**Who and why**
- We are a flight-test service company that builds its own field equipment. Customers want landing navigation tried over real rocks.
- We need a multirotor drone with a winch that lowers a mock-up planetary rover on a line. The rover is part of the job.
- Our own technicians repair it in the field.

**Quantity and cost**
- One a year.
- Parts and outside work: 15,000 euros at most.

**Flight**
- Payload 3.6 kg (the complete rover), 15 minutes of hover with it aboard.
- At most 20 kg at take-off, for a two-person lift.
- Propellers turning, it fits a 1.1 m square.
- Full thrust at least 1.6 times the weight.
- With one motor dead, enough thrust to hold height.

**Lowering and landing**
- Reach 5 m below the aircraft, in 25 s or less.
- Rover released by radio; line recovered.
- Rover comes back up and is held without swinging.
- Lands with the rover aboard at 0.7 m/s; on flat ground the rover clears by 15 mm or more.
- Set down, the rover stays put on a 25 degree slope and keeps all wheels down over a 40 mm rock.

**Must fit**
- Our flight packs: 22.2 V, 22 Ah, 162 x 228 x 31 mm, 2.5 kg each.
- Our sensor carriers, which clamp on two 16 mm round rails, 60 mm between centres: a downward camera and a laser rangefinder.

**Surroundings and safety**
- Outdoors, dry, with sand blown up by the rotors.
- A remote stop on its own radio link, and a stop on the aircraft that blocks starting.

**Making**
- Our workshop welds, prints, turns, mills, bends and cuts sheet, but has no extraction for glass or carbon dust. Foundries, moulders, coaters, composite and circuit board suppliers are within reach.

# The design

**Thrust inside a 1.1 m square**

I start from 16.8 kg: 3.6 for the rover, 13.2 for the aircraft. That is 165 N in hover, and 1.6 times that is 264 N.

Four large single rotors would fill the square best, but with one motor dead a quadrotor can't hold both height and attitude. Eight arms solve that. In a 1.1 m circle they take rotors of about 300 mm, 0.57 m2 of disc in all, at the price of twice the arms and clamps. I choose four arms with a rotor above and below each end. Rotors of 410 mm on a 375 mm radius give 0.53 m2 and span 940 mm.

A stacked pair loses about 15 %. Motors with a 14 mm stator bear 0.9 N m at their peak, which is 38 N a rotor and 8 x 38 x 0.85 = 258 N in all: short of 264, and only 1.49 times the 173 N that the finished aircraft weighs. So I take a 16 mm stator, which bears 0.9 x 16 / 14 = 1.0 N m and adds 20 g a motor, and a phase limit of 52 A where the shorter one has 48. Each rotor then gives 38 x 52 / 48 = 41 N at 0.98 N m, and the total is 8 x 41 x 0.85 = 279 N. With one motor dead, its arm and the opposite one run on one rotor each, of opposite sense: 2 x 41 + 2 x 70 = 222 N, still above the weight. In hover a rotor makes 165 / 0.85 / 8 = 24 N, so its motor gives 0.9 x 24 / 38 = 0.57 N m, against 0.8 rated.

Ideal hover power is about 1,860 W. At 56 % overall efficiency I allow 3,300 W, or 825 Wh in 15 minutes. One pack would last some 11 minutes. Three would bring the aircraft to 19.3 kg and the thrust ratio down to 1.47. Two hold 977 Wh, so two it is.

**Arms that don't sing with the propellers**

An arm is a 25 x 1.5 mm carbon tube, free over 224 mm beyond the hub's last collar. At 82 N it bends 82 x 224³ / (3 x 100,000 x 7,676) = 0.40 mm, with 30 MPa at the collar. Stiffness matters more than strength, because hover lies near 100 Hz and an arm on a rigid root would ring close to that. The hub gives, which should bring the main modes to 63 to 77 Hz; that estimate needs a tap test. The rotors then pass them while running up, so the propellers must be balanced. A second tube is strapped beside each arm; I count on nothing from it.

The hub is two 2.5 mm plates, 30 mm apart, with the arm clamps between them. Carbon sheet would be lighter, but we can't cut it, and ordering one-off plates eats into the 15,000 euros. I rout them from 6061-T6 aluminium, and the motor plates and dock plate too. The deck, trays, hanger plates and winch plate carry no thrust and are phenolic laminate, which is lighter but has about a ninth of aluminium's stiffness. Tubes are stock goods, cut and drilled by their supplier. Carbon corrodes bare aluminium in the wet, so the clamps are anodised in their tube seats as well.

The packs lie flat on each side of the hub, in the plane of the arms, and plug in as they slide onto their trays.

**A winch between hub and rails**

The rails hang 157 mm below the arms, which leaves 124.5 mm between the hub and the dock plate on the rails. A drum on a level axis could drop its line directly, but it would need a bracket reaching down from the hub to hold it. I stand the drum upright, hang it from one flange and put the gear motor inside it. The price is three small pulleys.

The working turns lie at a mean radius of 44.5 mm, so 5 m is 17.9 turns: 18 s at 60 rpm. The rover asks 35 N x 0.049 m = 1.7 N m at the top of the heap, plus a little seal drag; the gear motor is rated at 4.8. Two sealed 50 x 65 x 7 mm bearings carry the line's pull past the gear shaft. The line bed is 16.8 mm wide and 6.5 mm deep, so the turns can fall in a heap and no level wind is needed.

The line leaves 42 mm off the middle. That is 1.5 N m, which the rotors trim with a difference of 5.6 N between the two sides, about 3 % of their thrust.

**Catching the rover, and letting it go**

A rover hauled up against a plain pad would still turn. Six pointed dogs round the line's exit mesh with six in a socket under the rover's lid and turn it to the nearest of six headings. Two sponge buffers, squeezed by 3 mm, press with 2 x 270 mm2 x 0.075 MPa = 40 N, and an inductive switch senses the lid.

The line ends in a 14 mm ball under a fork with a 9 mm slot. A small actuator in the rover draws the fork. With the rover hanging, friction at 0.3 on two faces, with the ball wedging in the slot, asks about 24 N of its 40 N.

The rover's body stands on three pivots, each with a bogie of two wheels, so all six touch; fixed axles would leave some in the air. The side wheels are 144 mm apart and swing 20 degrees, a difference of 49 mm. A disc spring drags each wheel with about 0.13 N m.

**The hard landing sets the small parts**

I size for 0.8 m/s. With an estimated 260 N/mm for the four legs together, 0.8 x √(260,000 / 17.6) = 97 m/s2, or 11 g with gravity. The docked rover hangs on its line, which then pulls 3.6 x 9.81 x 11 = 390 N if the drum holds still. At each of the two lower pulleys the line turns through 116 degrees: 2 x 390 x sin 58° = 661 N, against a static rating of 670. The squeezed buffers can add 40 N to the line, which makes it 729 N, over that rating. Those pulleys are V625 bearings on M5 axles.

**Making one**

At one a year nothing earns a tool. Carrier, drum and pivots are turned, clamps milled, brackets and rover sheets laser cut. The guide post, fairlead and dock socket combine seats, lips and dogs that would take many settings on a mill, so they are printed in PA12.

**Wires, assembly and service**

Each arm's feeds and signal leads run inside the tube and leave by a 16 mm side hole to two 60 A controllers in the rotor wash. A phase limit of 52 A sets full thrust. The stop receiver has its own link and cuts the drives; the latching button at the front does the same on the ground and blocks a start.

The hub is built from the bottom plate up, with the arm feeds plugged in before the top plate closes it. Motors follow, then the winch and the rails as finished units, then legs, avionics and rover. Propellers go on late and packs last. For service the packs come off first. Four bolts through the hub free the rails, once their cables are unplugged, the two cable ties on the camera's leads cut and the line untied from the drum.

**Check against the brief**

- Payload 3.6 kg and reach 5 m: met. Lowering takes 18 s of the 25 allowed: met.
- Mass: met, under 20 kg. The pieces add up to about 17.4 kg, and I put the wires at 0.2 kg. That makes 17.6 kg, 0.8 kg over my budget, partly for aluminium plates and the longer motors.
- Thrust 1.6: to be tested. 279 N is 279 / 173 = 1.61 times the weight of 17.6 kg. That leaves little over: a stacked pair may lose 1 - 1.6 x 173 / (8 x 41) = 15.6 % and no more, so before release one pair must show at least 1.6 x 173 / 4 = 69 N on a thrust stand.
- One motor dead: met on thrust, 222 N against 173; control is to be tested.
- Hover 15 minutes: to be tested. At 17.6 kg I expect 3,540 W, 91 % of the packs. Drained to the usual 80 % they last 13 minutes, so the power must come down or we must allow the deeper discharge.
- Span: met, 940 mm of 1,100.
- Ground clearance: to be tested. It is 20 mm with the bogies hanging level, as the weight of their wheels should bring them; one that stuck at full swing would touch. The rear wheels use up the 5 mm to spare at 2 degrees, so the pivots' friction must be worked out.
- Landing at 0.7 m/s: not met yet. The line then asks 17 N m of the drum, or 19 with the buffers, while the brake holds 0.1 x 81 = 8 N m, so it will slip for a moment. The line's keeper leans on the drum, the two lower pulleys can be overloaded at 0.8 m/s, and the line must be inspected after such a landing. Before release a catch must take the docked rover off the line, or brake, guide post and pulleys must be stronger. The legs' stress is still to be worked out.
- Held without swinging, radio release, line recovery: to be tested.
- Slope: to be tested. 25 degrees asks 0.55 N m of the six wheels' 0.78.
- Rock of 40 mm: met. Under one middle wheel, the worst place, it takes about 19 of the bogie's 20 degrees.
- Packs and sensor rails: met on size, with trays for 162 x 228 x 31 mm and 16 mm rails at 60 mm. The QS8 plug on the pack's end is my assumption, to be checked on our packs.
- Field repair: not shown. Our technicians must try changing a motor, an arm and the line.
- Sand: to be tested. Winch bearings and pulleys are sealed, but the rotor motors are open and need dust screens or a set bearing life.
- Both stops: to be tested before the propellers go on.
- Cost: not costed. Parts and outside work must be priced before anything is ordered. Own-cut aluminium plates, stock tubes and catalogue drives serve it.

design.py (build123d, millimetres) builds the pieces and their assembly, and ends with product, the parts list, where each made piece names the folder of its shop programs. Its other words: bodies: what moves as one, the first standing still; joins: how the copies of a body hold; joints: a tree, each at 0 in the pose drawn; stops: copies that meet at the end of a range; couples: gears, screws, belts and cables; cables: drawn only; order: each copy with the way it comes from, and how far; show: about six seconds of the product at work; bends: pressed aside as the other moves; yearly: how many are made in a year; spec: the ratings, loads, sizes and flows of such a product; drives: what moves each axis; tools: tool points with their payload; balances: it walks, flies, swims or balances; unit: two parts of one bought reducer or screw. Part 1 of 4:

FILE: design.py
"""Sky crane: an eight-rotor aircraft that lowers a mock-up rover on a 5 m line."""
import math
from collections import namedtuple

from build123d import *


# Aircraft sizes count from the middle of the hub, in the plane of the arms.
HOVER = 423.5  # that plane above the floor
CARBON, CARBON_DENSITY = "carbon fibre", 1.55  # g/cm3
LAMINATE = "phenolic laminate"
ALUMINIUM, SHEET, ACETAL, STEEL = "aluminium 6061-T6", "aluminium 5052-H32", "acetal (POM)", "bearing steel 100Cr6"
M3_CLEAR, M4_CLEAR, M5_CLEAR, M3_SINK = 3.2, 4.3, 5.3, 6.8
PITCH = {3: 0.5, 4: 0.7, 5: 0.8}
TAP_RUN_OUT = 2  # core hole beyond a blind thread
THIN, THICK, HUB_T, DOCK_T = 2, 3, 2.5, 4  # sheet
LEAD_IN = 0.5
COLLAR_PLAY = 0.1  # a slit collar slides on its tube until the bolts close it

# Arms and their clamps
ARM_ANGLES = (225, 315, 45, 135)  # front left, front right, rear right, rear left
TUBE_D, TUBE_WALL, ARM_FROM, ARM_TO = 25, 1.5, 38, 411
MOTOR_R = 375
LEAD_HOLE_R, LEAD_HOLE_D = 221, 16  # the controllers' feeds leave the arm here, at its side
CLAMP_W, CLAMP_H, CLAMP_T, CLAMP_GAP, CLAMP_EDGE, SLIT, BOLT_S = 40, 15, 10, 1, 0.8, 2, 16
ROOT_L, ROOT_BOLTS, LEG_BOLTS, TIP_BOLT = 50, (46, 80), (112, 146), 28
STIFFENER_S, STIFFENER_FROM, STIFFENER_TO = 33, 92, 399
STIFFENER_SIDES = (1, -1, 1, -1)
STRAP_RS, STRAP_W, STRAP_T, SADDLE_H = (172, 240, 303), 14, 1, 18
TIE_W, TIE_HEAD = 3.6, (6.4, 4.5, 6.2)

# Speed controllers: back to back beside each arm, with their fins in the wash of the upper and lower rotor
ESC, ESC_R, ESC_S, ESC_TIE_X = (46, 25, 10), 272, 29, 12
SHELF_T, SHELF_FOOT = 3, (15.5, 16)
PHASE_PLUG, PHASE_PIN, PHASE_PITCH, PHASE_Z = (8, 20, 12), (3.5, 6), 6, 4.5

# Rotors: 4016 outrunners with four M3 on a 25 mm circle, propeller seat with two M3 12 mm apart
MOTOR_D, MOTOR_PCD, MOTOR_BASE_H, CAN_FROM, CAN_TO, SEAT_Z, MOTOR_SHAFT_D = 45, 25, 4.5, 5, 23.5, 35, 4
MOTOR_BEARING_ZS, MOTOR_BEARING = (2, 20), (9, 4)
ROTOR_D, PROP_PITCH, PROP_HUB_D, PROP_HUB_H, PROP_SCREWS, PROP_WASHER_T = 410, 137, 20, 4.5, 12, 1.5
BLADE = [(6, 13, 3.8, 0), (17, 15, 3.4, 0.15), (28, 20, 3, 0.45), (42, 29, 2.8, 0.8), (60, 37, 2.7, 1), (80, 39, 2.5, 1), (105, 36, 2.2, 1),
         (135, 30, 1.9, 1), (165, 22, 1.5, 1), (188, 14, 1.2, 1), (200, 8, 1, 1), (ROTOR_D / 2, 3, 0.7, 1)]  # radius, chord, thickness, share of the pitch
PROP_ANGLES = (71, 0, 42, 66, 18, 27, 90, 12)  # upper and lower of each arm
PROP_SENSES = (1, -1, -1, 1, 1, -1, -1, 1)  # 1 turns anticlockwise, seen from above

# Hub
HUB_X, HUB_Y, HUB_NECK = 124, 62, 31
HUB_TOP = CLAMP_H + HUB_T
PASSES, PASS_D, PASS_SEAT = ((-95, -51), (95, -51)), 12, (18, 1.5)  # cables to the rails; each plate is spot-faced to the grommet's groove
PASS_AT = PASSES[1]
PLUG_WELL_D, LEAD_WINDOW = 56, (80, 32)  # in the bottom plate, round the power board's plugs and battery leads
HOLDER_W, HOLDER_T, TENON_W, TENON_T = 24, 8, 14, 4
BUTTON_D, BUTTON_L, BUTTON_TABS, BUTTON_TRAVEL = 16, 26, 7, 2.5
STOP_RECEIVER, STOP_RECEIVER_Y, STOP_AERIAL = (20, 22, 14), 50, (3, 45)

# Legs
LEG_D, LEG_WALL, FOOT_BORE, LEG_SPLAY, LEG_ROOT = 20, 1.5, 19.4, 41, (122.5, -25)
LEG_FROM, LEG_TO, LEG_PIN, SOCKET_MOUTH = 12, 366, 33, 46
FOOT_D, FOOT_SOLE = 28, 10
SOCKET_W, SOCKET_FLANGE, SOCKET_FROM, SOCKET_TO, SOCKET_FLANGE_W, SOCKET_BORE = 25, 6, 101, 152, 42, 20.2
ANTENNA_D, ANTENNA_TURN, ANTENNA_FROM, ANTENNA_TO, ANTENNA_STRAPS = 10, 37, 84, 347, (88, 214)

PACK, PACK_X, PACK_Z, PACK_STRAP_Y, PACK_STRAP_W = (162, 228, 31), 139.5, -14, 72, 20
BRACKET_T, BRACKET_BOLT_X, TONGUE_X, UPRIGHT_W, UPRIGHT_Z, BRACKET_TIP, TRAY_SCREW_XS = 6, 118, 102, 12, (-48, 32), 280, (205, 268)
BRACKET_ARM, BRACKET_FILLET = (12, 5), 2.5  # depth at the root and at the tip
PLUG, PLUG_Z, PLUG_PIN, PLUG_PITCH = (21, 26, 12.5), -0.75, (8, 10), 14  # the pack plugs in as it slides onto its tray
PACK_PAD, END_PAD, KEEPER_CAP = (120, 20, 3), (BRACKET_T, 20, 3), (8, 10)  # rubber keeps the cells off the screws and brackets
PACK_TOP = PACK_Z + PACK_PAD[2] + PACK[2]

# Deck and avionics
DECK_Z, DECK_SIZE, DECK_X, DECK_PASS = 67, (104, 100), -5, (6, 38)
POST_D, POST_FOOT = 6, 12
CONTROLLER, CONTROLLER_Z, DAMPERS = (60, 46, 17), 28, (44, 32)
COMPUTER, COMPUTER_X, COMPUTER_SCREWS = (62, 72, 15), -89, (36, 62)
RED_PLUG, RED_PLUG_AT, RED_PLUG_ZS = (18, 8, 13), (40, -31), (-57, -82)
UNDER_PLUG_AT = (90, -22)
REGULATOR_12, REGULATOR_12_AT, REGULATOR_5, REGULATOR_5_AT = (20, 30, 13), (68, -23), (20, 40, 21), (78, 14)
BAROMETER, BAROMETER_AT = (18, 14, 16), (4, -53)
RECEIVER, RECEIVER_X, RADIO, RADIO_X = (98, 56, 8), -3, (48, 40, 12), -44
PUCK_X, COMPASS, COMPASS_X, PILOT, PILOT_X = -16, (16, 20, 8), 6, (28, 30, 9), 30

# Rails, 60 mm between centres as for gimbals
RAIL_D, RAIL_WALL, RAIL_L, RAIL_Y, RAIL_Z = 16, 1.5, 612, 30, -157
RAIL_CLAMP_W, RAIL_CLAMP_H, RAIL_CLAMP_T, RAIL_BOLT_Y, RAIL_WINDOW = 94, 11, 8, 43, (34, 10)
HANGER_X, HANGER_BAR, HANGER_SCREW_ZS, HANGER_PLATE_ZS = 107, 8, (-48, -126), (-40, -138)
HANGER_TIE_ZS, HANGER_WINDOW, HANGER_WINDOW_PITCH, BUNDLE_AT, BUNDLE_R = (-81, -120), 18, 24, (-94.8, -49.7), 3
CAMERA_CLAMP_XS, FINDER_CLAMP_XS, TRAY_W = (-301, -177), (245, 302), 96
RAIL_TOP, RAIL_UNDER = RAIL_Z + RAIL_CLAMP_H, RAIL_Z - RAIL_CLAMP_H
DOCK_Z, FINDER_Z = RAIL_TOP + DOCK_T, RAIL_TOP + THIN  # tops of the plates that lie on the rail clamps
GUARD_Y, GUARD_SCREW_ZS, GUARD_TOP, GUARD_END, GUARD_REACH = -25, (-94, -102), -90, -131, 22
LENS_X, CAMERA, CAMERA_X, CAMERA_SCREWS, C_MOUNT = -260, (99, 42, 38), -243, (84, 32), 25.4
END_CAP_T, CAMERA_SOCKET_Z, CAMERA_PLUG_L, CAMERA_SEAM_ZS = 9, 30, 22, (21, 33)
FINDER_X, FINDER_D, FINDER_SCREWS = 278, 34, (28, 32)

# Winch
DRUM_X, DRUM_D, DRUM_TOP, DRUM_SEAM, DRUM_END, DRUM_BORE = 13, 100, -63, -118, -136, 88
BAND_D, BAND_TOP, BAND_TURNS, BAND_BORE, LINE_D, LINE_R = 87, -65, 14, 80, 1.2, 49
STANDOFF_L, WINCH_PLATE, WINCH_PLATE_BORE = 20, (104, 88), 36
WINCH_TOP = -HUB_TOP - STANDOFF_L - THICK
NECK_D, NECK_END, NECK_PCD, CARRIER_BORE, CARRIER_END, GEAR_Z, WINCH_LEAD_Z = 75, -62, 60, 43, -122, -119, -51
BEARING_D, BEARING_OD, BEARING_B, BEARING_ZS, BEARING_LIP, SHOULDER_D = 50, 65, 7, (-72, -120), 61, 54
SEAT_D, JOURNAL_D, SPIGOT_PLAY = BEARING_OD - 0.02, BEARING_D - 0.02, 0.1  # N7 for the outer rings, which turn with the drum, g6 for the inner ones
WINCH_LEAD_HOLE, WINCH_LEAD_SLEEVE, WINCH_LEAD_SLOT = 10, (10.3, 6, 17), 6  # the gear motor drops in with its lead and plug on
RING_GROOVE, RING_T, RING_SLOT, RING_FLOAT = 48.8, 1.5, 1.6, 0.4
GEAR_D, GEAR_L, GEAR_PCD, GEAR_PILOT, GEAR_SHAFT_D, GEAR_RATIO = 42, 44, 35, 25, 12, 81
WINCH_MOTOR_L, BRAKE_L = 22, 16
KEY, KEY_IN_SHAFT, KEY_IN_HUB, HUB_FLOOR, DRUM_PCD = (10, 4), 2.5, 1.8, -125, 94
LINE_X, DROP_X, RUN_Z, RUN_RISE = 42, 75, -155, 26  # the line leaves above the rover, off the middle; the rotors trim that by 3 % of their thrust
PULLEY_D, PULLEY_R, PULLEY_B, PULLEY_BORE, PULLEY_RACE = 16, 7.5, 5, 5, 10  # V625, and the line's radius in its groove; the docked rover hangs on these pulleys
PULLEY_HOLE, PULLEY_LAND, GUIDE_BOSS = 5.4, 8.5, (12, 16)  # M5 axles; only the inner rings touch the lands
FAIRLEAD_XS, FAIRLEAD_W, FAIRLEAD_END, FAIRLEAD_SCREW, WING_T = (30, 79), 15, -170.5, (35, 17.5), 7
GUIDE_XS, GUIDE_T, GUIDE_OFF, GUIDE_SCREWS, GUIDE_RIB = (1, 45), 10, 3, ((-2, -18), (40, -18)), (9, 6)
LINE_GAP = 0.6  # keeper to drum and lip to pulley: a slack line can't pass
EYELET, DOCK_PASS_X = (10, 3.5), -61
BOARD_T, SPACER_L = 2, 5  # boards with heavy copper
POWER_BOARD, POWER_BOARD_SCREWS, POWER_STANDOFF_L, DRIVER_HOLE = (76, 112), (64, 100), 12, 7
FEED_PLUG, FEED_R, FEED_PITCH, FEED_PIN, FEED_HOLE = (10, 21, 13), 19, 11, (4.5, 7), 4.6  # XT90, one pair for each arm
PACK_LEAD_AT, PACK_LEAD_HOLE = (32, PLUG_PITCH / 2), 4.6  # 8 AWG, soldered in
DRIVER_BOARD, DRIVER_SCREWS, DRIVER_Z = (60, 66), (52, 58), -95
WEB_X, WEB_T, WEB_FLANGE, CLINCH_HOLE, WEB_KEYHOLE = -50, 1.5, 11, 4.22, (7, 22)  # the keyhole passes the gear motor's plug
LINE_L = 5000
LAY_R = BAND_D / 2 + 1  # mean radius of the working turns, which lie in two layers on the bed

# Dock: pointed dogs on the fairlead turn the rover to the nearest of six headings, which all clear legs and sensors, and lock it there.
# The winch creeps the last 30 mm and squeezes two sponge buffers by 3 mm, 40 N; only a lid that is home reaches the stow sensor.
STOWED_Z, STOW_YAW, OVERRUN = -171, -30, 1.5  # the docked lid, and its way on to the hard stop
DOGS, DOG_ANGLE, DOG_POINT, DOG_BORE, CROWN_D, CROWN_PLAY, DOG_TIP_ZS = 6, 28, 3.6, 16, 22.8, 0.7, (-11, -1)  # tips of the fairlead's and the rover's dogs, from the lid
SHOE_D, SHOE_T, NOSE_H = 29, 3, 6
BUFFER, BUFFER_OUT, BUFFER_SQUEEZE = (18, FAIRLEAD_W, 10), 26, 3
STOW_SENSOR, STOW_SENSOR_X = (8, 16, 4.7), 1
SHOE_Z, BUFFER_Z = STOWED_Z + OVERRUN, STOWED_Z - BUFFER_SQUEEZE + BUFFER[2]

# Rover; sizes count from the middle of the lid's top face
BOX_W, BOX_L, BOX_H, WALL_T, POCKET = 194, 275, 76, 12, (244, 48, 9)
END_SCREW_ZS, LID_SCREW_Y, LID_HOLE_D = (-9, 9 - BOX_H), 118, 24
PIVOT_Y, PIVOT_Z, BOGIE_OUT, BOGIE_HALF, BOGIE_SWING = -54, -BOX_H / 2, 29, 72, 20
BOGIE_ANGLES = (10, -17, 0)  # right, left, rear
BOSS_D, BOSS_T, SPIGOT_D, SPIGOT_L, BOSS_PCD, BUSH = 50, 6, 28, 20, 38, (12, 16, 20)
BOSS_RECESS = (32, 2)
PIVOT_D, PIVOT_PLAY = 18, 0.2
PIVOT_PIN = (4, 24, 0.8, 0.75)  # ISO 8752 spring pin: diameter, length, wall, taper
ROD_D, ROD_BORE, ROD_OVER = 10, 10.1, 8
CAP_D, CAP_H, CAP_FLAT, CAP_SCREW, SINK_D, SINK = 45, 20, 19, (8.5, -6.5), 8, 2.5
WHEEL_BRACKET_T, WHEEL_BRACKET_W, WHEEL_DROP = 4, 24, 49
WHEEL_D, WHEEL_W, WHEEL_RIBS, TYRE_BORE, WHEEL_HUB_D, AXLE_D, AXLE_L = 74, 42, 32, 25, 26, 12, 44.5
DRAG_WASHER, DRAG_GAP = (12.3, 21.7, 0.35, 0.75), 0.5  # bore, outside, sheet, free height: 40 N and 0.13 N m a wheel hold the rover on 30 degrees
HEAD, HEAD_Z, HEAD_EYES, SLOT_AT, SLOT = (76, 30, 13), -23, 50, (49, -44), (26, 9)
SWITCH, SWITCH_TRAVEL, SLIDER = (14, 32, 10), 12, (5, 14)
ROVER_AERIAL, ROVER_BATTERY, ROVER_BATTERY_Y = (4, 14), (53, 45, 11), -92
PAD, PAD_AT, CLEAT, CLEAT_Y = (30, 17, 4), ((48, -120), (46, 121), (60, 83)), (28, 24, 5), -100
EYE_X, EYE_H, EYE_BOLT_L = 42, 3, 25
LIFT_BAR, LIFT_BAR_TOP, BALL_D, BALL_BORE, BALL_ROOM = (96, 36, 18), -14, 14, 14.5, 16
GATE, GATE_TIP, GATE_SLOT, GATE_PLAY, GATE_SCREW_Y, GATE_STROKE = (24, 39, THICK), 9, 9, 0.15, -24, 18  # a fork over the ball; drawn back, it lets the rover go
ACTUATOR, ACTUATOR_Y, ACTUATOR_SCREW_X, ACTUATOR_ROD, ROD_END, TAIL_T = (21, 36, 15), -68, 7, (6, 41), 8, 4
GATE_Z = LIFT_BAR_TOP - GATE_PLAY - GATE[2]
TRIM, TRIM_Y, TRIM_SCREW_X = (88, 16, 12), -125, 30  # steel bar that offsets the rear bogie, so that the rover hangs level
BALL_DOWN = math.sqrt(BALL_D**2 - GATE_SLOT**2) / 2 - GATE_Z
ROVER_Z, ROVER_YAW, ROVER_PITCH, ROVER_ROLL = -265, -29, 17, 6
LINE_IN = STOWED_Z - BALL_DOWN - ROVER_Z

UP, DOWN = (Align.CENTER, Align.CENTER, Align.MIN), (Align.CENTER, Align.CENTER, Align.MAX)
SIDES = (-1, 1)
sin, cos = lambda a: math.sin(math.radians(a)), lambda a: math.cos(math.radians(a))


# ---------------------------------------------------------------- features that many pieces share

Bore = namedtuple("Bore", "at along d depth kind sink", defaults=("drilled", 0))  # kind: drilled, flat, reamed, tapped or blind (a blind thread)


def frame(at, z, x=None):
    return Plane(origin=at, x_dir=x, z_dir=z).location


def cut_bores(bores):
    for b in bores:
        with Locations(frame(b.at, b.along)):
            Cylinder(b.d / 2, b.depth, align=UP, mode=Mode.SUBTRACT)
            if b.kind == "blind":
                Cylinder((b.d - PITCH[b.d]) / 2, b.depth + TAP_RUN_OUT, align=UP, mode=Mode.SUBTRACT)
            if b.sink:
                Cone(b.sink / 2, b.d / 2, (b.sink - b.d) / 2, align=UP, mode=Mode.SUBTRACT)


def cut_circles(points, d):
    with Locations(*points):
        Circle(d / 2, mode=Mode.SUBTRACT)


def section(*points):
    """A half section through (radius, z) points, to be revolved about Z."""
    return Face(Wire.make_polygon([(r, 0, z) for r, z in points]))


def grid(size, x=0, y=0):
    return [(x + i * size[0] / 2, y + k * size[1] / 2) for i in SIDES for k in SIDES]


def ring(pcd, count, start=0, x=0, y=0):
    return [(x + pcd / 2 * cos(start + 360 * k / count), y + pcd / 2 * sin(start + 360 * k / count)) for k in range(count)]


def on_arms(radii):
    return [(r * cos(a) - s * sin(a), r * sin(a) + s * cos(a)) for a in ARM_ANGLES for r in radii for s in (-BOLT_S, BOLT_S)]


DECK_BOLTS = [(x, y) for x, y in on_arms(ROOT_BOLTS[:1]) if abs(x) < abs(y)]
WINCH_BOLTS = [(x, y) for x, y in on_arms(ROOT_BOLTS[:1]) if abs(x) > abs(y)]
HANGER_BOLTS, BRACKET_BOLTS = grid((2 * HANGER_X, 2 * RAIL_BOLT_Y)), grid((2 * BRACKET_BOLT_X, 2 * RAIL_BOLT_Y))
GUIDE_TURN = 180 - math.degrees(math.asin(LINE_R / (DROP_X - DRUM_X)))  # the guide stands along the line's tangent, behind the drum
TANGENT_L = math.sqrt((DROP_X - DRUM_X)**2 - LINE_R**2)
GUIDE_BOLTS = [(DROP_X + u * cos(GUIDE_TURN) - v * sin(GUIDE_TURN), u * sin(GUIDE_TURN) + v * cos(GUIDE_TURN)) for u, v in GUIDE_SCREWS]
FAIRLEAD_BOLTS = [(FAIRLEAD_SCREW[0], s * FAIRLEAD_SCREW[1]) for s in SIDES]
RUN_ZS = [RUN_Z + s * (DROP_X - LINE_X) / 2 * math.tan(math.radians(RUN_RISE)) for s in (-1, 1)]  # the line climbs from the corner pulley to the exit pulley
PULLEY_REACH = PULLEY_R * math.tan(math.radians(45 + RUN_RISE / 2))
FAIRLEAD_PULLEYS = [(DROP_X - PULLEY_R, RUN_ZS[0] + PULLEY_REACH), (LINE_X + PULLEY_R, RUN_ZS[1] - PULLEY_REACH)]
BAND_END = BAND_TOP - BAND_TURNS * LINE_D
BAND_Z = (BAND_TOP + BAND_END) / 2


# ---------------------------------------------------------------- frame

BOTTOM_SEATS = [(at, *PASS_SEAT) for at in PASSES]
TOP_SEATS, DECK_SEATS = BOTTOM_SEATS + [((0, 0), *PASS_SEAT)], [(DECK_PASS, *PASS_SEAT)]
SOCKET_X = PACK_X - 1.5 * PLUG[0]
SOCKET_SCREWS = grid((2 * SOCKET_X, PLUG_PITCH))
BOTTOM_BORES = [Bore((x, y, HUB_T), (0, 0, -1), M3_CLEAR, HUB_T, "drilled", M3_SINK) for x, y in grid(POWER_BOARD_SCREWS)]  # these heads lie under the root clamps


def cut_seats(seats):
    for at, d, floor in seats:
        with Locations((*at, floor)):
            Cylinder(d / 2, HUB_T, align=UP, mode=Mode.SUBTRACT)


def hub_outline(bore):
    tip = HUB_X - HUB_NECK
    corner = [(HUB_NECK, HUB_Y), (tip, HUB_X), (HUB_X, tip)]
    half = corner + [(x, -y) for x, y in reversed(corner)]
    with BuildSketch() as outline:
        Polygon(*reversed(half + [(-x, -y) for x, y in half]), align=None)
        fillet(outline.vertices(), 4)
        cut_circles([(0, 0)], bore)
        cut_circles(on_arms(ROOT_BOLTS + LEG_BOLTS) + HANGER_BOLTS + BRACKET_BOLTS, M3_CLEAR)
        cut_circles(PASSES, PASS_D)
        with Locations((0, -HUB_Y + HOLDER_T / 2 + 1)):
            SlotOverall(TENON_W + 0.4, TENON_T + 0.4, mode=Mode.SUBTRACT)  # takes the button holder's tenon
    return outline.sketch


def make_top_plate():
    with BuildPart() as plate:
        with BuildSketch():
            add(hub_outline(PASS_D))
            cut_circles(grid(COMPUTER_SCREWS, COMPUTER_X), M3_CLEAR)
        extrude(amount=HUB_T)
        cut_seats(TOP_SEATS)
    return plate.part


def make_bottom_plate():
    with BuildPart() as plate:
        with BuildSketch():
            add(hub_outline(PLUG_WELL_D))
            RectangleRounded(*LEAD_WINDOW, 6, mode=Mode.SUBTRACT)
            cut_circles(SOCKET_SCREWS, M3_CLEAR)
        extrude(amount=HUB_T)
        cut_seats(BOTTOM_SEATS)
        cut_bores(BOTTOM_BORES)
    return plate.part


def make_motor_plate():
    with BuildPart() as plate:
        with BuildSketch():
            RectangleRounded(2 * TIP_BOLT + CLAMP_T, CLAMP_W + 2, 5)
            cut_circles(grid((2 * TIP_BOLT, 2 * BOLT_S)) + ring(MOTOR_PCD, 4, 45), M3_CLEAR)
            cut_circles([(0, 0)], 10)
        extrude(amount=THIN)
    return plate.part


def tube(d, wall, length, bores=()):
    with BuildPart() as part:
        with BuildSketch(Plane.YZ):
            Circle(d / 2)
            Circle(d / 2 - wall, mode=Mode.SUBTRACT)
        extrude(amount=length)
        cut_bores(bores)
    return part.part


ARM_BORES = [Bore((LEAD_HOLE_R - ARM_FROM, TUBE_D / 2, 0), (0, -1, 0), LEAD_HOLE_D, TUBE_D / 2 - 3)]
LEG_BORES = [Bore((LEG_PIN - LEG_FROM, LEG_D / 2, 0), (0, -1, 0), M3_CLEAR, LEG_D)]


def make_arm():
    return tube(TUBE_D, TUBE_WALL, ARM_TO - ARM_FROM, ARM_BORES)


def make_stiffener():
    return tube(TUBE_D, TUBE_WALL, STIFFENER_TO - STIFFENER_FROM)


def make_leg():
    return tube(LEG_D, LEG_WALL, LEG_TO - LEG_FROM, LEG_BORES)


def make_rail():
    return tube(RAIL_D, RAIL_WALL, RAIL_L)


def clamp_bores(top, depth, across, stations):
    return [Bore((s * across, top, z), (0, -1, 0), M3_CLEAR, depth) for z in stations for s in SIDES]


ROOT_CLAMP_BORES = clamp_bores(CLAMP_H, CLAMP_H, BOLT_S, [r - ARM_FROM for r in ROOT_BOLTS])
ARM_CLAMP_BORES = clamp_bores(CLAMP_H, 2 * CLAMP_H, BOLT_S, [CLAMP_T / 2])
RAIL_CLAMP_BORES = clamp_bores(RAIL_CLAMP_H, 2 * RAIL_CLAMP_H, RAIL_BOLT_Y, [RAIL_CLAMP_T / 2])


def make_root_clamp():
    """Half a split clamp: the bolts draw two of them together across CLAMP_GAP."""
    with BuildPart() as clamp:
        with BuildSketch() as half:
            with Locations((0, CLAMP_GAP / 2)):
                Rectangle(CLAMP_W, CLAMP_H - CLAMP_GAP / 2, align=(Align.CENTER, Align.MIN))
            chamfer(half.vertices(), CLAMP_EDGE)
            Circle(TUBE_D / 2, mode=Mode.SUBTRACT)
        extrude(amount=ROOT_L)
        cut_bores(ROOT_CLAMP_BORES)
    return clamp.part


def make_arm_clamp():
    with BuildPart() as clamp:
        with BuildSketch() as collar:
            Rectangle(CLAMP_W, 2 * CLAMP_H)
            chamfer(collar.vertices(), CLAMP_EDGE)
            Circle((TUBE_D + COLLAR_PLAY) / 2, mode=Mode.SUBTRACT)
            Rectangle(CLAMP_W, SLIT, align=(Align.MIN, Align.CENTER), mode=Mode.SUBTRACT)
        extrude(amount=CLAMP_T)
        cut_bores(ARM_CLAMP_BORES)
    return clamp.part


def make_rail_clamp():
    with BuildPart() as clamp:
        with BuildSketch() as bar:
            Rectangle(RAIL_CLAMP_W, 2 * RAIL_CLAMP_H)
            chamfer(bar.vertices(), CLAMP_EDGE)
            cut_circles([(-RAIL_Y, 0), (RAIL_Y, 0)], RAIL_D + COLLAR_PLAY)
            with GridLocations(RAIL_CLAMP_W, 0, 2, 1):
                Rectangle(RAIL_CLAMP_W - 2 * RAIL_Y, SLIT, mode=Mode.SUBTRACT)
            SlotOverall(*RAIL_WINDOW, mode=Mode.SUBTRACT)  # for lightness
        extrude(amount=RAIL_CLAMP_T)
        cut_bores(RAIL_CLAMP_BORES)
    return clamp.part


def make_saddle():
    """Keeps the stiffener off the arm under each strap."""
    with BuildPart() as saddle:
        with BuildSketch():
            Rectangle(STIFFENER_S, SADDLE_H)
            cut_circles([(s * STIFFENER_S / 2, 0) for s in SIDES], TUBE_D + 0.1)
        extrude(amount=STRAP_W)
    return saddle.part


def make_controller_shelf():
    """Sits on the side of the arm and carries a speed controller on each face."""
    with BuildPart() as shelf:
        with BuildSketch() as end:
            Rectangle(*SHELF_FOOT, align=(Align.MIN, Align.CENTER))
            Rectangle(ESC_S + ESC[1] / 2, SHELF_T, align=(Align.MIN, Align.CENTER))
            fillet(end.vertices().filter_by(lambda v: abs(v.X - SHELF_FOOT[0]) < 0.01), 0.8)
            Circle((TUBE_D + 0.1) / 2, mode=Mode.SUBTRACT)
        extrude(amount=ESC[0] / 2, both=True)
    return shelf.part


def along_leg(t, out=0):
    return LEG_ROOT[0] + t * sin(LEG_SPLAY) + out * cos(LEG_SPLAY), LEG_ROOT[1] - t * cos(LEG_SPLAY) + out * sin(LEG_SPLAY)


SOCKET_BORES = [Bore((along_leg(SOCKET_MOUTH)[0], along_leg(SOCKET_MOUTH)[1], 0), (-sin(LEG_SPLAY), cos(LEG_SPLAY), 0), SOCKET_BORE, SOCKET_MOUTH - LEG_FROM, "flat", SOCKET_BORE + 2 * LEAD_IN),
                Bore((*along_leg(LEG_PIN), SOCKET_W / 2), (0, 0, -1), M3_CLEAR, SOCKET_W),
                *[Bore((r, -HUB_TOP, s * BOLT_S), (0, -1, 0), 3, SOCKET_FLANGE, "tapped") for r in LEG_BOLTS for s in SIDES]]


SOCKET_UNDER = -HUB_TOP - SOCKET_FLANGE


def socket_side():
    with BuildSketch() as side:
        Polygon(along_leg(-30, -SOCKET_W / 2), along_leg(SOCKET_MOUTH, -SOCKET_W / 2), along_leg(SOCKET_MOUTH, SOCKET_W / 2), along_leg(-30, SOCKET_W / 2), align=None)
        with Locations((SOCKET_FROM, SOCKET_UNDER)):
            Rectangle(100, 100, align=(Align.MIN, Align.MAX), mode=Mode.INTERSECT)
            Rectangle(SOCKET_TO - SOCKET_FROM, SOCKET_FLANGE, align=Align.MIN)
        fillet(side.vertices().filter_by(lambda v: abs(v.Y - SOCKET_UNDER) < 0.01 and SOCKET_FROM + 1 < v.X < SOCKET_TO - 1), 4.5)
    return side.sketch


def make_leg_socket():
    """Lies on its side: x runs along the arm, y is up."""
    with BuildPart() as socket:
        extrude(socket_side(), amount=SOCKET_W / 2, both=True)
        with Locations((SOCKET_FROM, SOCKET_UNDER)):
            Box(SOCKET_TO - SOCKET_FROM, SOCKET_FLANGE, SOCKET_FLANGE_W, align=(Align.MIN, Align.MIN, Align.CENTER))
        cut_bores(SOCKET_BORES)
    return socket.part


def arm_depth(x):
    root, tip = BRACKET_ARM
    return round(tip + (root - tip) * (BRACKET_TIP - x) / (BRACKET_TIP - HUB_X - UPRIGHT_W), 1)


BRACKET_BORES = [*[Bore((x, CLAMP_H, BRACKET_T / 2), (0, -1, 0), M3_CLEAR, 2 * CLAMP_H) for x in (HANGER_X, BRACKET_BOLT_X)],
                 *[Bore((x, PACK_Z - THICK, BRACKET_T / 2), (0, -1, 0), 3, arm_depth(x) + 0.2, "tapped") for x in TRAY_SCREW_XS],
                 Bore((HUB_X + 0.5, PACK_TOP + KEEPER_CAP[0] / 2, BRACKET_T / 2), (1, 0, 0), 3, UPRIGHT_W, "tapped")]


def make_battery_bracket():
    """Its tongue lies between the hub plates."""
    inner, seat = HUB_X + 0.5, PACK_Z - THICK
    outer = inner + UPRIGHT_W
    with BuildPart() as bracket:
        with BuildSketch() as side:
            Polygon((TONGUE_X, -CLAMP_H), (inner, -CLAMP_H), (inner, UPRIGHT_Z[0]), (outer, UPRIGHT_Z[0]), (outer, seat - BRACKET_ARM[0]), (BRACKET_TIP, seat - BRACKET_ARM[1]), (BRACKET_TIP, seat),
                    (outer, seat), (outer, UPRIGHT_Z[1]), (inner, UPRIGHT_Z[1]), (inner, CLAMP_H), (TONGUE_X, CLAMP_H), align=None)
            fillet(side.vertices().filter_by(lambda v: v.Y < seat - 1 or v.Y > CLAMP_H + 1), 3)
            fillet(side.vertices().sort_by_distance((outer, seat))[0], BRACKET_FILLET)
        extrude(amount=BRACKET_T)
        cut_bores(BRACKET_BORES)
    return bracket.part


TRAY_BORES = [Bore((x - PACK_X - PACK[0] / 2, s * RAIL_BOLT_Y, THICK), (0, 0, -1), M3_CLEAR, THICK, "drilled", M3_SINK) for x in TRAY_SCREW_XS for s in SIDES]


def make_battery_tray():
    with BuildPart() as tray:
        with BuildSketch():
            RectangleRounded(*PACK[:2], 6)
            RectangleRounded(PACK[0] - 36, 2 * RAIL_BOLT_Y - 26, 10, mode=Mode.SUBTRACT)
        extrude(amount=THICK)
        cut_bores(TRAY_BORES)
    return tray.part


def make_button_holder():
    """Stands between the hub plates on two tenons; z points out at the front."""
    with BuildPart() as holder:
        with BuildSketch():
            RectangleRounded(HOLDER_W, 2 * CLAMP_H, 1)
            cut_circles([(0, 0)], BUTTON_D + 0.3)
        extrude(amount=-HOLDER_T)
        with BuildSketch(Plane.XZ):
            with Locations((0, -HOLDER_T / 2)):
                SlotOverall(TENON_W, TENON_T)
        extrude(amount=HUB_TOP - 0.3, both=True)
        Cylinder(BUTTON_D / 2 + 0.15, HOLDER_T, align=DOWN, mode=Mode.SUBTRACT)
    return holder.part


POST_L = DECK_Z - HUB_TOP
POST_OUTSIDE = [(POST_D / 2 - 0.3, POST_L), (POST_D / 2, POST_L - 0.3), (POST_D / 2, POST_FOOT + 2), (POST_FOOT / 2, POST_FOOT - 1)]
POST_BORES = [Bore((0, 0, 0), (0, 0, 1), 3, 7, "blind"), Bore((0, 0, POST_L), (0, 0, -1), 3, 8, "blind")]


def make_deck_post():
    with BuildPart() as post:
        revolve(section((0, POST_L), *POST_OUTSIDE, (POST_FOOT / 2, LEAD_IN), (POST_FOOT / 2 - LEAD_IN, 0), (0, 0)), Axis.Z)
        cut_bores(POST_BORES)
    return post.part


def make_deck():
    with BuildPart() as deck:
        with BuildSketch():
            with Locations((DECK_X, 0)):
                RectangleRounded(*DECK_SIZE, 8)
            cut_circles(DECK_BOLTS, M3_CLEAR)
            cut_circles([DECK_PASS], PASS_D)
        extrude(amount=THIN)
        cut_seats(DECK_SEATS)
    return deck.part


# ---------------------------------------------------------------- rails

HANGER_L = -HUB_TOP - DOCK_Z
HANGER_BORES = [Bore((0, 0, HANGER_L), (0, 0, -1), 3, 7, "blind"), Bore((0, 0, 0), (0, 0, 1), 3, 6, "blind"),
                *[Bore((HANGER_BAR / 2, 0, z - DOCK_Z), (-1, 0, 0), 3, HANGER_BAR, "tapped") for z in HANGER_SCREW_ZS]]


def make_hanger_post():
    with BuildPart() as post:
        Box(HANGER_BAR, HANGER_BAR, HANGER_L, align=UP)
        cut_bores(HANGER_BORES)
    return post.part


def make_hanger_plate():
    top, end = HANGER_PLATE_ZS
    with BuildPart() as plate:
        with BuildSketch():
            with Locations((0, (top + end) / 2)):
                RectangleRounded(RAIL_CLAMP_W + 2, top - end, 4)
            for low, high in ((GUARD_TOP + 4, top - 8), (end + 8, GUARD_SCREW_ZS[1] - 7)):
                with Locations((0, (low + high) / 2)), GridLocations(HANGER_WINDOW_PITCH, 0, 3, 1):
                    RectangleRounded(HANGER_WINDOW, high - low, 5, mode=Mode.SUBTRACT)
            cut_circles([(s * RAIL_BOLT_Y, z) for s in SIDES for z in HANGER_SCREW_ZS] + [(s * GUARD_Y, z) for s in SIDES for z in GUARD_SCREW_ZS], M3_CLEAR)
        extrude(amount=THIN)
    return plate.part


GUARD_BORES = [Bore((0, z, BRACKET_T / 2), (1, 0, 0), 3, 5, "blind") for z in GUARD_SCREW_ZS]


def make_guard():
    """A hook on each hanger, for spare turns of cable."""
    foot, bar = GUARD_SCREW_ZS[1] - 4, 8
    with BuildPart() as guard:
        with BuildSketch() as side:
            Polygon((0, GUARD_TOP), (0, foot), (bar + 1, foot), (bar + 1, GUARD_TOP - 6), (GUARD_REACH - bar + 1, GUARD_TOP - 6), (GUARD_REACH - bar + 1, GUARD_END),
                    (GUARD_REACH + 1, GUARD_END), (GUARD_REACH + 1, GUARD_TOP), align=None)
            fillet(side.vertices().filter_by(lambda v: v.X > 1), 2)
        extrude(amount=BRACKET_T)
        cut_bores(GUARD_BORES)
    return guard.part


def rail_plate_outline(clamp_xs):
    middle, span = sum(clamp_xs) / 2, clamp_xs[1] - clamp_xs[0]
    with BuildSketch() as outline:
        with Locations((middle, 0)):
            RectangleRounded(span + RAIL_CLAMP_T + 2, TRAY_W, 4)
        cut_circles(grid((span, 2 * RAIL_BOLT_Y), middle), M3_CLEAR)
    return outline.sketch


def make_dock_plate():
    with BuildPart() as plate:
        with BuildSketch():
            add(rail_plate_outline((-HANGER_X, HANGER_X)))
            cut_circles(GUIDE_BOLTS + FAIRLEAD_BOLTS, M3_CLEAR)
            cut_circles([(DOCK_PASS_X, 0)], 28)
            with Locations((FAIRLEAD_PULLEYS[0][0], 0)):
                SlotOverall(PULLEY_D + 6, PULLEY_B + 2, mode=Mode.SUBTRACT)
            with Locations((-5, 0)):
                RectangleRounded(56, 44, 10, mode=Mode.SUBTRACT)
        extrude(amount=DOCK_T)
    return plate.part


def make_camera_tray():
    with BuildPart() as tray:
        with BuildSketch():
            add(rail_plate_outline(CAMERA_CLAMP_XS))
            cut_circles([(LENS_X, 0)], 32)
            cut_circles(grid(CAMERA_SCREWS, CAMERA_X), M3_CLEAR)
        extrude(amount=THIN)
    return tray.part


def make_rangefinder_plate():
    with BuildPart() as plate:
        with BuildSketch() as outline:
            add(rail_plate_outline(FINDER_CLAMP_XS))
            cut_circles(grid(FINDER_SCREWS, FINDER_X), M3_CLEAR)
            cut_circles([(FINDER_X, 0)], FINDER_D + 1)
            with Locations((FINDER_X - FINDER_D / 2 + 2.5, 0)):
                RectangleRounded(12, 23, 1, mode=Mode.SUBTRACT)  # its board reaches down through the plate
        extrude(amount=THIN)
    return plate.part


# ---------------------------------------------------------------- winch

WINCH_PLATE_BORES = [Bore((x, y, 0), (0, 0, 1), M3_CLEAR, THICK, "drilled", M3_SINK) for x, y in WINCH_BOLTS if x > 0]  # these heads lie over the rim of the carrier's neck


def make_winch_plate():
    with BuildPart() as plate:
        with BuildSketch():
            RectangleRounded(*WINCH_PLATE, 6)
            cut_circles([(DRUM_X, 0)], WINCH_PLATE_BORE)
            cut_circles(ring(NECK_PCD, 4, 45, DRUM_X), M4_CLEAR)
            cut_circles([(x, y) for x, y in WINCH_BOLTS if x < 0], M3_CLEAR)
        extrude(amount=THICK)
        cut_bores(WINCH_PLATE_BORES)
    return plate.part


RING_ZS = (BEARING_ZS[0] - RING_SLOT, BEARING_ZS[1] + BEARING_B + RING_FLOAT)  # lower flanks of the two grooves; the upper bearing locates, the lower one floats
CARRIER_BORES = [*[Bore((x, y, WINCH_TOP), (0, 0, -1), 4, 9, "blind") for x, y in ring(NECK_PCD, 4, 45)],
                 *[Bore((x, y, CARRIER_END), (0, 0, 1), M4_CLEAR, GEAR_Z - CARRIER_END) for x, y in ring(GEAR_PCD, 4, 45)],
                 Bore((-NECK_D / 2, 0, WINCH_LEAD_Z), (1, 0, 0), WINCH_LEAD_HOLE, (NECK_D - CARRIER_BORE) / 2 + 1)]
CARRIER_OUTSIDE = [(JOURNAL_D / 2 - LEAD_IN, CARRIER_END), (JOURNAL_D / 2, CARRIER_END + LEAD_IN), (JOURNAL_D / 2, BEARING_ZS[0] + BEARING_B), (SHOULDER_D / 2, BEARING_ZS[0] + BEARING_B),
                   (SHOULDER_D / 2, NECK_END), (NECK_D / 2 - LEAD_IN, NECK_END), (NECK_D / 2, NECK_END + LEAD_IN)]
CARRIER_INSIDE = [(CARRIER_BORE / 2 + LEAD_IN, WINCH_TOP), (CARRIER_BORE / 2, WINCH_TOP - LEAD_IN), (CARRIER_BORE / 2, GEAR_Z), (GEAR_PILOT / 2, GEAR_Z), (GEAR_PILOT / 2, CARRIER_END)]


def make_carrier():
    """The fixed neck of the winch: the drum runs on its outside, the gear motor stands in it."""
    with BuildPart() as carrier:
        revolve(section(*CARRIER_OUTSIDE, (NECK_D / 2, WINCH_TOP - LEAD_IN), (NECK_D / 2 - LEAD_IN, WINCH_TOP), *CARRIER_INSIDE), Axis.Z)
        for z in RING_ZS:
            revolve(section((RING_GROOVE / 2, z), (BEARING_D, z), (BEARING_D, z + RING_SLOT), (RING_GROOVE / 2, z + RING_SLOT)), Axis.Z, mode=Mode.SUBTRACT)
        cut_bores(CARRIER_BORES)
        with Locations((0, 0, WINCH_LEAD_Z)):
            Box(NECK_D, WINCH_LEAD_SLOT, WINCH_TOP - WINCH_LEAD_Z, align=(Align.MAX, Align.CENTER, Align.MIN), mode=Mode.SUBTRACT)
    return carrier.part


DRUM_RING = (DRUM_SEAM + 5, 1, 0.5)  # a fine groove above the seam: z, width, depth
DRUM_BORES = [*[Bore((x, y, DRUM_SEAM), (0, 0, 1), 3, 8, "blind") for x, y in ring(DRUM_PCD, 6)],
              Bore((0, BAND_D / 2 + LINE_D, DRUM_TOP), (0, 0, -1), 2, DRUM_TOP - BAND_TOP)]  # the line is knotted above this hole and changed with the drum in place
DRUM_INSIDE = [(DRUM_BORE / 2 + LEAD_IN, DRUM_SEAM), (DRUM_BORE / 2, DRUM_SEAM + LEAD_IN), (DRUM_BORE / 2, BAND_END - 3.5), (BAND_BORE / 2, BAND_END - 3.5),
               (BAND_BORE / 2, BEARING_ZS[0]), (SEAT_D / 2 + LEAD_IN, BEARING_ZS[0]),
               (SEAT_D / 2, BEARING_ZS[0] + LEAD_IN), (SEAT_D / 2, BEARING_ZS[0] + BEARING_B), (BEARING_LIP / 2, BEARING_ZS[0] + BEARING_B), (BEARING_LIP / 2, DRUM_TOP)]


def make_drum():
    r = DRUM_D / 2
    with BuildPart() as drum:
        revolve(section(*DRUM_INSIDE, (r - LEAD_IN, DRUM_TOP), (r, DRUM_TOP - LEAD_IN), (r, DRUM_SEAM + LEAD_IN), (r - LEAD_IN, DRUM_SEAM)), Axis.Z)
        for z, width, depth in ((BAND_END, BAND_TOP - BAND_END, r - BAND_D / 2), DRUM_RING):
            revolve(section((r - depth, z), (r + 1, z), (r + 1, z + width), (r - depth, z + width)), Axis.Z, mode=Mode.SUBTRACT)
        cut_bores(DRUM_BORES)
    return drum.part


DRUM_HUB_TOP = BEARING_ZS[1] + BEARING_B
DRUM_HUB_BORES = [Bore((x, y, DRUM_END), (0, 0, 1), M3_CLEAR, DRUM_SEAM - DRUM_END) for x, y in ring(DRUM_PCD, 6)]
DRUM_SPIGOT_R = (DRUM_BORE - SPIGOT_PLAY) / 2
DRUM_HUB_OUTSIDE = [(DRUM_SPIGOT_R - LEAD_IN, DRUM_HUB_TOP), (DRUM_SPIGOT_R, DRUM_HUB_TOP - LEAD_IN), (DRUM_SPIGOT_R, DRUM_SEAM), (DRUM_D / 2 - LEAD_IN, DRUM_SEAM), (DRUM_D / 2, DRUM_SEAM - LEAD_IN)]
DRUM_HUB_INSIDE = [(SEAT_D / 2 + LEAD_IN, DRUM_HUB_TOP), (SEAT_D / 2, DRUM_HUB_TOP - LEAD_IN), (SEAT_D / 2, BEARING_ZS[1]), (BEARING_LIP / 2, BEARING_ZS[1]),
                   (BEARING_LIP / 2, HUB_FLOOR), (GEAR_SHAFT_D / 2 + LEAD_IN, HUB_FLOOR), (GEAR_SHAFT_D / 2, HUB_FLOOR - LEAD_IN)]

def make_drum_hub():
    """Closes the drum from below, holds its second bearing and takes the gear shaft's key."""
    with BuildPart() as hub:
        revolve(section(*DRUM_HUB_OUTSIDE, (DRUM_D / 2, DRUM_END + LEAD_IN), (DRUM_D / 2 - LEAD_IN, DRUM_END), (GEAR_SHAFT_D / 2, DRUM_END), *reversed(DRUM_HUB_INSIDE)), Axis.Z)
        with Locations((0, 0, DRUM_END)):
            Box(GEAR_SHAFT_D / 2 + KEY_IN_HUB, KEY[1], HUB_FLOOR - DRUM_END, align=(Align.MIN, Align.CENTER, Align.MIN), mode=Mode.SUBTRACT)
        cut_bores(DRUM_HUB_BORES)
    return hub.part


GUIDE_PULLEY_Z = BAND_Z - PULLEY_R - DOCK_Z


def make_guide_post():
    """x runs along the line's tangent toward the drum, which lies on the +y side."""
    (near, far), top, rim = GUIDE_XS, DRUM_TOP - DOCK_Z, PULLEY_D / 2 + LINE_GAP
    keeper = DRUM_D / 2 + LINE_GAP - LINE_R
    with BuildPart() as post:
        with Locations((near, -GUIDE_OFF, 0)):
            Box(far - near, GUIDE_T, top, align=(Align.MIN, Align.MAX, Align.MIN))
        fillet(post.edges().filter_by(Axis.Z), 1.5)
        with BuildSketch():
            with Locations((GUIDE_SCREWS[0][0] - 5, -GUIDE_OFF)):
                RectangleRounded(GUIDE_SCREWS[1][0] - GUIDE_SCREWS[0][0] + 10, GUIDE_T + 10, 3, align=(Align.MIN, Align.MAX))
            with Locations(*GUIDE_SCREWS):
                SlotOverall(5, 3.4, rotation=90, mode=Mode.SUBTRACT)  # the keeper's gap is set here, with a feeler
        extrude(amount=WING_T)
        with BuildSketch(Plane.YZ.offset((near + far) / 2)):  # a rib, so that the keeper doesn't give
            back = -GUIDE_OFF - GUIDE_T
            Polygon((back - GUIDE_RIB[0], WING_T), (back, WING_T), (back, top - WING_T), align=None)
        extrude(amount=GUIDE_RIB[1] / 2, both=True)
        with Locations((TANGENT_L, -keeper, top)):  # the keeper spans both flanges and holds the turns in their bed
            Box(11, 2, 2 * (DRUM_TOP - BAND_TOP) + BAND_TOP - BAND_END, align=(Align.CENTER, Align.MAX, Align.MAX))
        pulley = Plane((PULLEY_R, -GUIDE_OFF, GUIDE_PULLEY_Z), (1, 0, 0), (0, -1, 0))
        with BuildSketch(pulley):
            Circle(rim + 1.7)
        extrude(amount=2)
        with BuildSketch(pulley):  # a lip over the pulley's rim
            Circle(rim + 1.7)
            Circle(rim, mode=Mode.SUBTRACT)
            Polygon((0, 0), *[(20 * cos(a), 20 * sin(a)) for a in (115, 170)], align=None, mode=Mode.INTERSECT)
        extrude(amount=-GUIDE_OFF - PULLEY_B / 2)
        with BuildSketch(pulley):  # a long seat for the overhung axle
            Circle(GUIDE_BOSS[0] / 2)
        extrude(amount=GUIDE_BOSS[1])
        with Locations(frame((PULLEY_R, -PULLEY_B / 2, GUIDE_PULLEY_Z), (0, -1, 0))):
            Cylinder(PULLEY_LAND / 2, 2, align=UP)
            Cylinder(PULLEY_HOLE / 2, GUIDE_OFF + GUIDE_BOSS[1], align=UP, mode=Mode.SUBTRACT)
    return post.part


def dog(outside, length, lead_in=0):
    """One dog of a ring; its point stands upward at z = 0."""
    inner, outer = DOG_BORE / 2, outside / 2
    with BuildPart() as part:
        for r in (inner - 1, outer + 1):
            half = r * math.tan(math.radians(DOG_ANGLE / 2))
            with BuildSketch(Plane.YZ.offset(r)):
                Polygon((-half, -length), (half, -length), (half, -DOG_POINT), (0, 0), (-half, -DOG_POINT), align=None)
        loft(ruled=True)
        revolve(section((inner, -length), (outer, -length), (outer, -DOG_POINT - 1), (outer - lead_in, 1), (inner, 1)), Axis.Z, mode=Mode.INTERSECT)
    return part.part


def make_fairlead():
    """Hangs under the dock plate; two pulleys bring the line in under the drum, and the rover docks on its dogs."""
    top, (left, right), roof, tip = RAIL_TOP, FAIRLEAD_XS, FAIRLEAD_END + EYELET[1], STOWED_Z + DOG_TIP_ZS[0]
    crown_dog = dog(CROWN_D, FAIRLEAD_END - tip, 1.8)
    with BuildPart() as block:
        with BuildSketch(Plane.XZ) as side:
            nose, neck = STOW_SENSOR_X - STOW_SENSOR[0] / 2, LINE_X + SHOE_D / 2 + 2
            Polygon((nose, BUFFER_Z), (left, BUFFER_Z), (left, SHOE_Z), (neck, SHOE_Z), (neck, BUFFER_Z), (right, BUFFER_Z), (right, top), (left, top),
                    (left, BUFFER_Z + 2 * NOSE_H), (nose, BUFFER_Z + NOSE_H / 2), align=None)
            fillet(side.vertices().sort_by_distance((left, BUFFER_Z + 2 * NOSE_H))[0], 3)
        extrude(amount=FAIRLEAD_W / 2, both=True)
        with BuildSketch(Plane.XY.offset(top)):
            with Locations((FAIRLEAD_SCREW[0], 0)):
                SlotCenterToCenter(2 * FAIRLEAD_SCREW[1], 9, rotation=90)
            cut_circles(FAIRLEAD_BOLTS, 3.4)
        extrude(amount=-WING_T)
        with Locations((LINE_X, 0, SHOE_Z)):
            Cylinder(SHOE_D / 2, SHOE_T, align=UP)
            Cylinder(CROWN_D / 2, SHOE_Z - FAIRLEAD_END, align=DOWN)
        with Locations(frame((LINE_X, 0, tip), (0, 0, -1), (1, 0, 0))), PolarLocations(0, DOGS):
            add(crown_dog)
        with BuildSketch(Plane.XZ):
            step, floor = FAIRLEAD_PULLEYS[1][0], BUFFER_Z + 3
            Polygon((LINE_X - 3, top), (LINE_X - 3, roof), (step, roof), (step, floor), (DROP_X + 2, floor), (DROP_X + 2, top), align=None)
            with Locations(FAIRLEAD_PULLEYS[1]):
                Circle(PULLEY_D / 2 + LINE_GAP)
        extrude(amount=PULLEY_B / 2 + LINE_GAP, both=True, mode=Mode.SUBTRACT)
        for x, z in FAIRLEAD_PULLEYS:
            with Locations(frame((x, 0, z), (0, 1, 0))):
                Cylinder(PULLEY_LAND / 2, FAIRLEAD_W)
                Cylinder(PULLEY_LAND / 2, PULLEY_B + 0.3, mode=Mode.SUBTRACT)
                Cylinder(PULLEY_HOLE / 2, FAIRLEAD_W, mode=Mode.SUBTRACT)
        with Locations((LINE_X, 0, FAIRLEAD_END)):
            Cylinder(EYELET[0] / 2 + 0.2, EYELET[1], align=UP, mode=Mode.SUBTRACT)
        with Locations((STOW_SENSOR_X, 0, SHOE_Z)):
            Box(STOW_SENSOR[0] + 3.6, STOW_SENSOR[1] + 3.6, STOW_SENSOR[2] + 2, align=UP)
            Box(STOW_SENSOR[0] + 0.5, STOW_SENSOR[1] + 0.5, STOW_SENSOR[2], align=UP, mode=Mode.SUBTRACT)
            Box(STOW_SENSOR[0], 3, STOW_SENSOR[2], align=(Align.MAX, Align.CENTER, Align.MIN), mode=Mode.SUBTRACT)  # the sensor's lead is laid in from below
    return block.part


WEB_L = WINCH_TOP - DRIVER_Z + DRIVER_BOARD[1] / 2
WEB_HOLES = [(y, z - WINCH_TOP) for y, z in grid(DRIVER_SCREWS, 0, DRIVER_Z)]
WEB_FLANGE_HOLES = [(x - WEB_X, y) for x, y in WINCH_BOLTS if x < 0]
WEB_WINDOW = (WINCH_LEAD_Z - WINCH_TOP - 2.5, PASS_D)


def make_driver_bracket():
    with BuildPart() as bracket:
        with BuildSketch(Plane.XZ) as side:
            Polygon((WEB_FLANGE, 0), (-WEB_T, 0), (-WEB_T, -WEB_L), (0, -WEB_L), (0, -WEB_T), (WEB_FLANGE, -WEB_T), align=None)
            fillet(side.vertices().sort_by_distance((0, -WEB_T))[0], WEB_T)
            fillet(side.vertices().sort_by_distance((-WEB_T, 0))[0], 2 * WEB_T)
        extrude(amount=DRIVER_BOARD[0] / 2, both=True)
        cut_bores([Bore((x, y, 0), (0, 0, -1), 3.4, WEB_T) for x, y in WEB_FLANGE_HOLES])
        cut_bores([Bore((0, y, z), (-1, 0, 0), CLINCH_HOLE, WEB_T) for y, z in WEB_HOLES] + [Bore((0, 0, WEB_WINDOW[0]), (-1, 0, 0), WEB_WINDOW[1], WEB_T)])
        with BuildSketch(Plane.YZ):
            with Locations((0, WEB_WINDOW[0] - WEB_KEYHOLE[1] / 2)):
                SlotCenterToCenter(WEB_KEYHOLE[1], WEB_KEYHOLE[0], rotation=90)
        extrude(amount=-WEB_T, mode=Mode.SUBTRACT)
    return bracket.part


def board(size, screws, holes=()):
    with BuildPart() as part:
        with BuildSketch():
            RectangleRounded(*size, 3)
            for points, d in [(grid(screws), M3_CLEAR), *holes]:
                cut_circles(points, d)
        extrude(amount=BOARD_T)
    return part.part


FEED_PINS = [[(FEED_R * cos(a) - s * FEED_PITCH / 2 * sin(a), FEED_R * sin(a) + s * FEED_PITCH / 2 * cos(a)) for s in SIDES] for a in ARM_ANGLES]


def make_power_board():
    """The four large holes let a driver through to the deck posts' bolts."""
    return board(POWER_BOARD, POWER_BOARD_SCREWS, [(sum(FEED_PINS, []), FEED_HOLE), (grid([2 * v for v in PACK_LEAD_AT]), PACK_LEAD_HOLE), (DECK_BOLTS, DRIVER_HOLE)])


def make_winch_board():
    return board(DRIVER_BOARD, DRIVER_SCREWS)


# ---------------------------------------------------------------- rover

WALL_X, WALL_H, WALL_L = (BOX_W - WALL_T) / 2, BOX_H - 2 * THIN, BOX_L - 2 * THICK
LID_SCREWS = grid((2 * WALL_X, 2 * LID_SCREW_Y))
END_SCREWS = [(s * WALL_X, z - PIVOT_Z) for s in SIDES for z in END_SCREW_ZS]
HEAD_SCREWS = [(s * HEAD_EYES / 2, HEAD_Z - PIVOT_Z) for s in SIDES]
BOSS_SCREWS = ring(BOSS_PCD, 4, 45)
EYES = [(s * EYE_X, 0) for s in SIDES]
TRIM_SCREWS = [(s * TRIM_SCREW_X, TRIM_Y) for s in SIDES]


def make_lid():
    with BuildPart() as lid:
        with BuildSketch():
            RectangleRounded(BOX_W, BOX_L, 1)
            cut_circles(LID_SCREWS, 3.4)
            cut_circles([(0, 0)], LID_HOLE_D)
            cut_circles(EYES, 4.5)
        extrude(amount=THIN)
    return lid.part


def make_floor():
    with BuildPart() as floor:
        with BuildSketch():
            RectangleRounded(BOX_W, BOX_L, 1)
            cut_circles(LID_SCREWS, 3.4)
            cut_circles(TRIM_SCREWS, 4.5)
        extrude(amount=THIN)
    return floor.part


TRIM_BORES = [Bore((s * TRIM_SCREW_X, 0, 0), (0, 0, 1), 4, TRIM[2], "tapped") for s in SIDES]


def make_trim_weight():
    with BuildPart() as bar:
        Box(*TRIM, align=UP)
        cut_bores(TRIM_BORES)
    return bar.part


def make_front_plate():
    with BuildPart() as plate:
        with BuildSketch():
            RectangleRounded(BOX_W, WALL_H, 1)
            cut_circles(END_SCREWS + HEAD_SCREWS, 3.4)
            cut_circles([(0, HEAD_Z - PIVOT_Z)], ROVER_AERIAL[0] + 1)
            with Locations((SLOT_AT[0], SLOT_AT[1] - PIVOT_Z)):
                RectangleRounded(SLOT[1], SLOT[0], 2, mode=Mode.SUBTRACT)
        extrude(amount=THICK)
    return plate.part
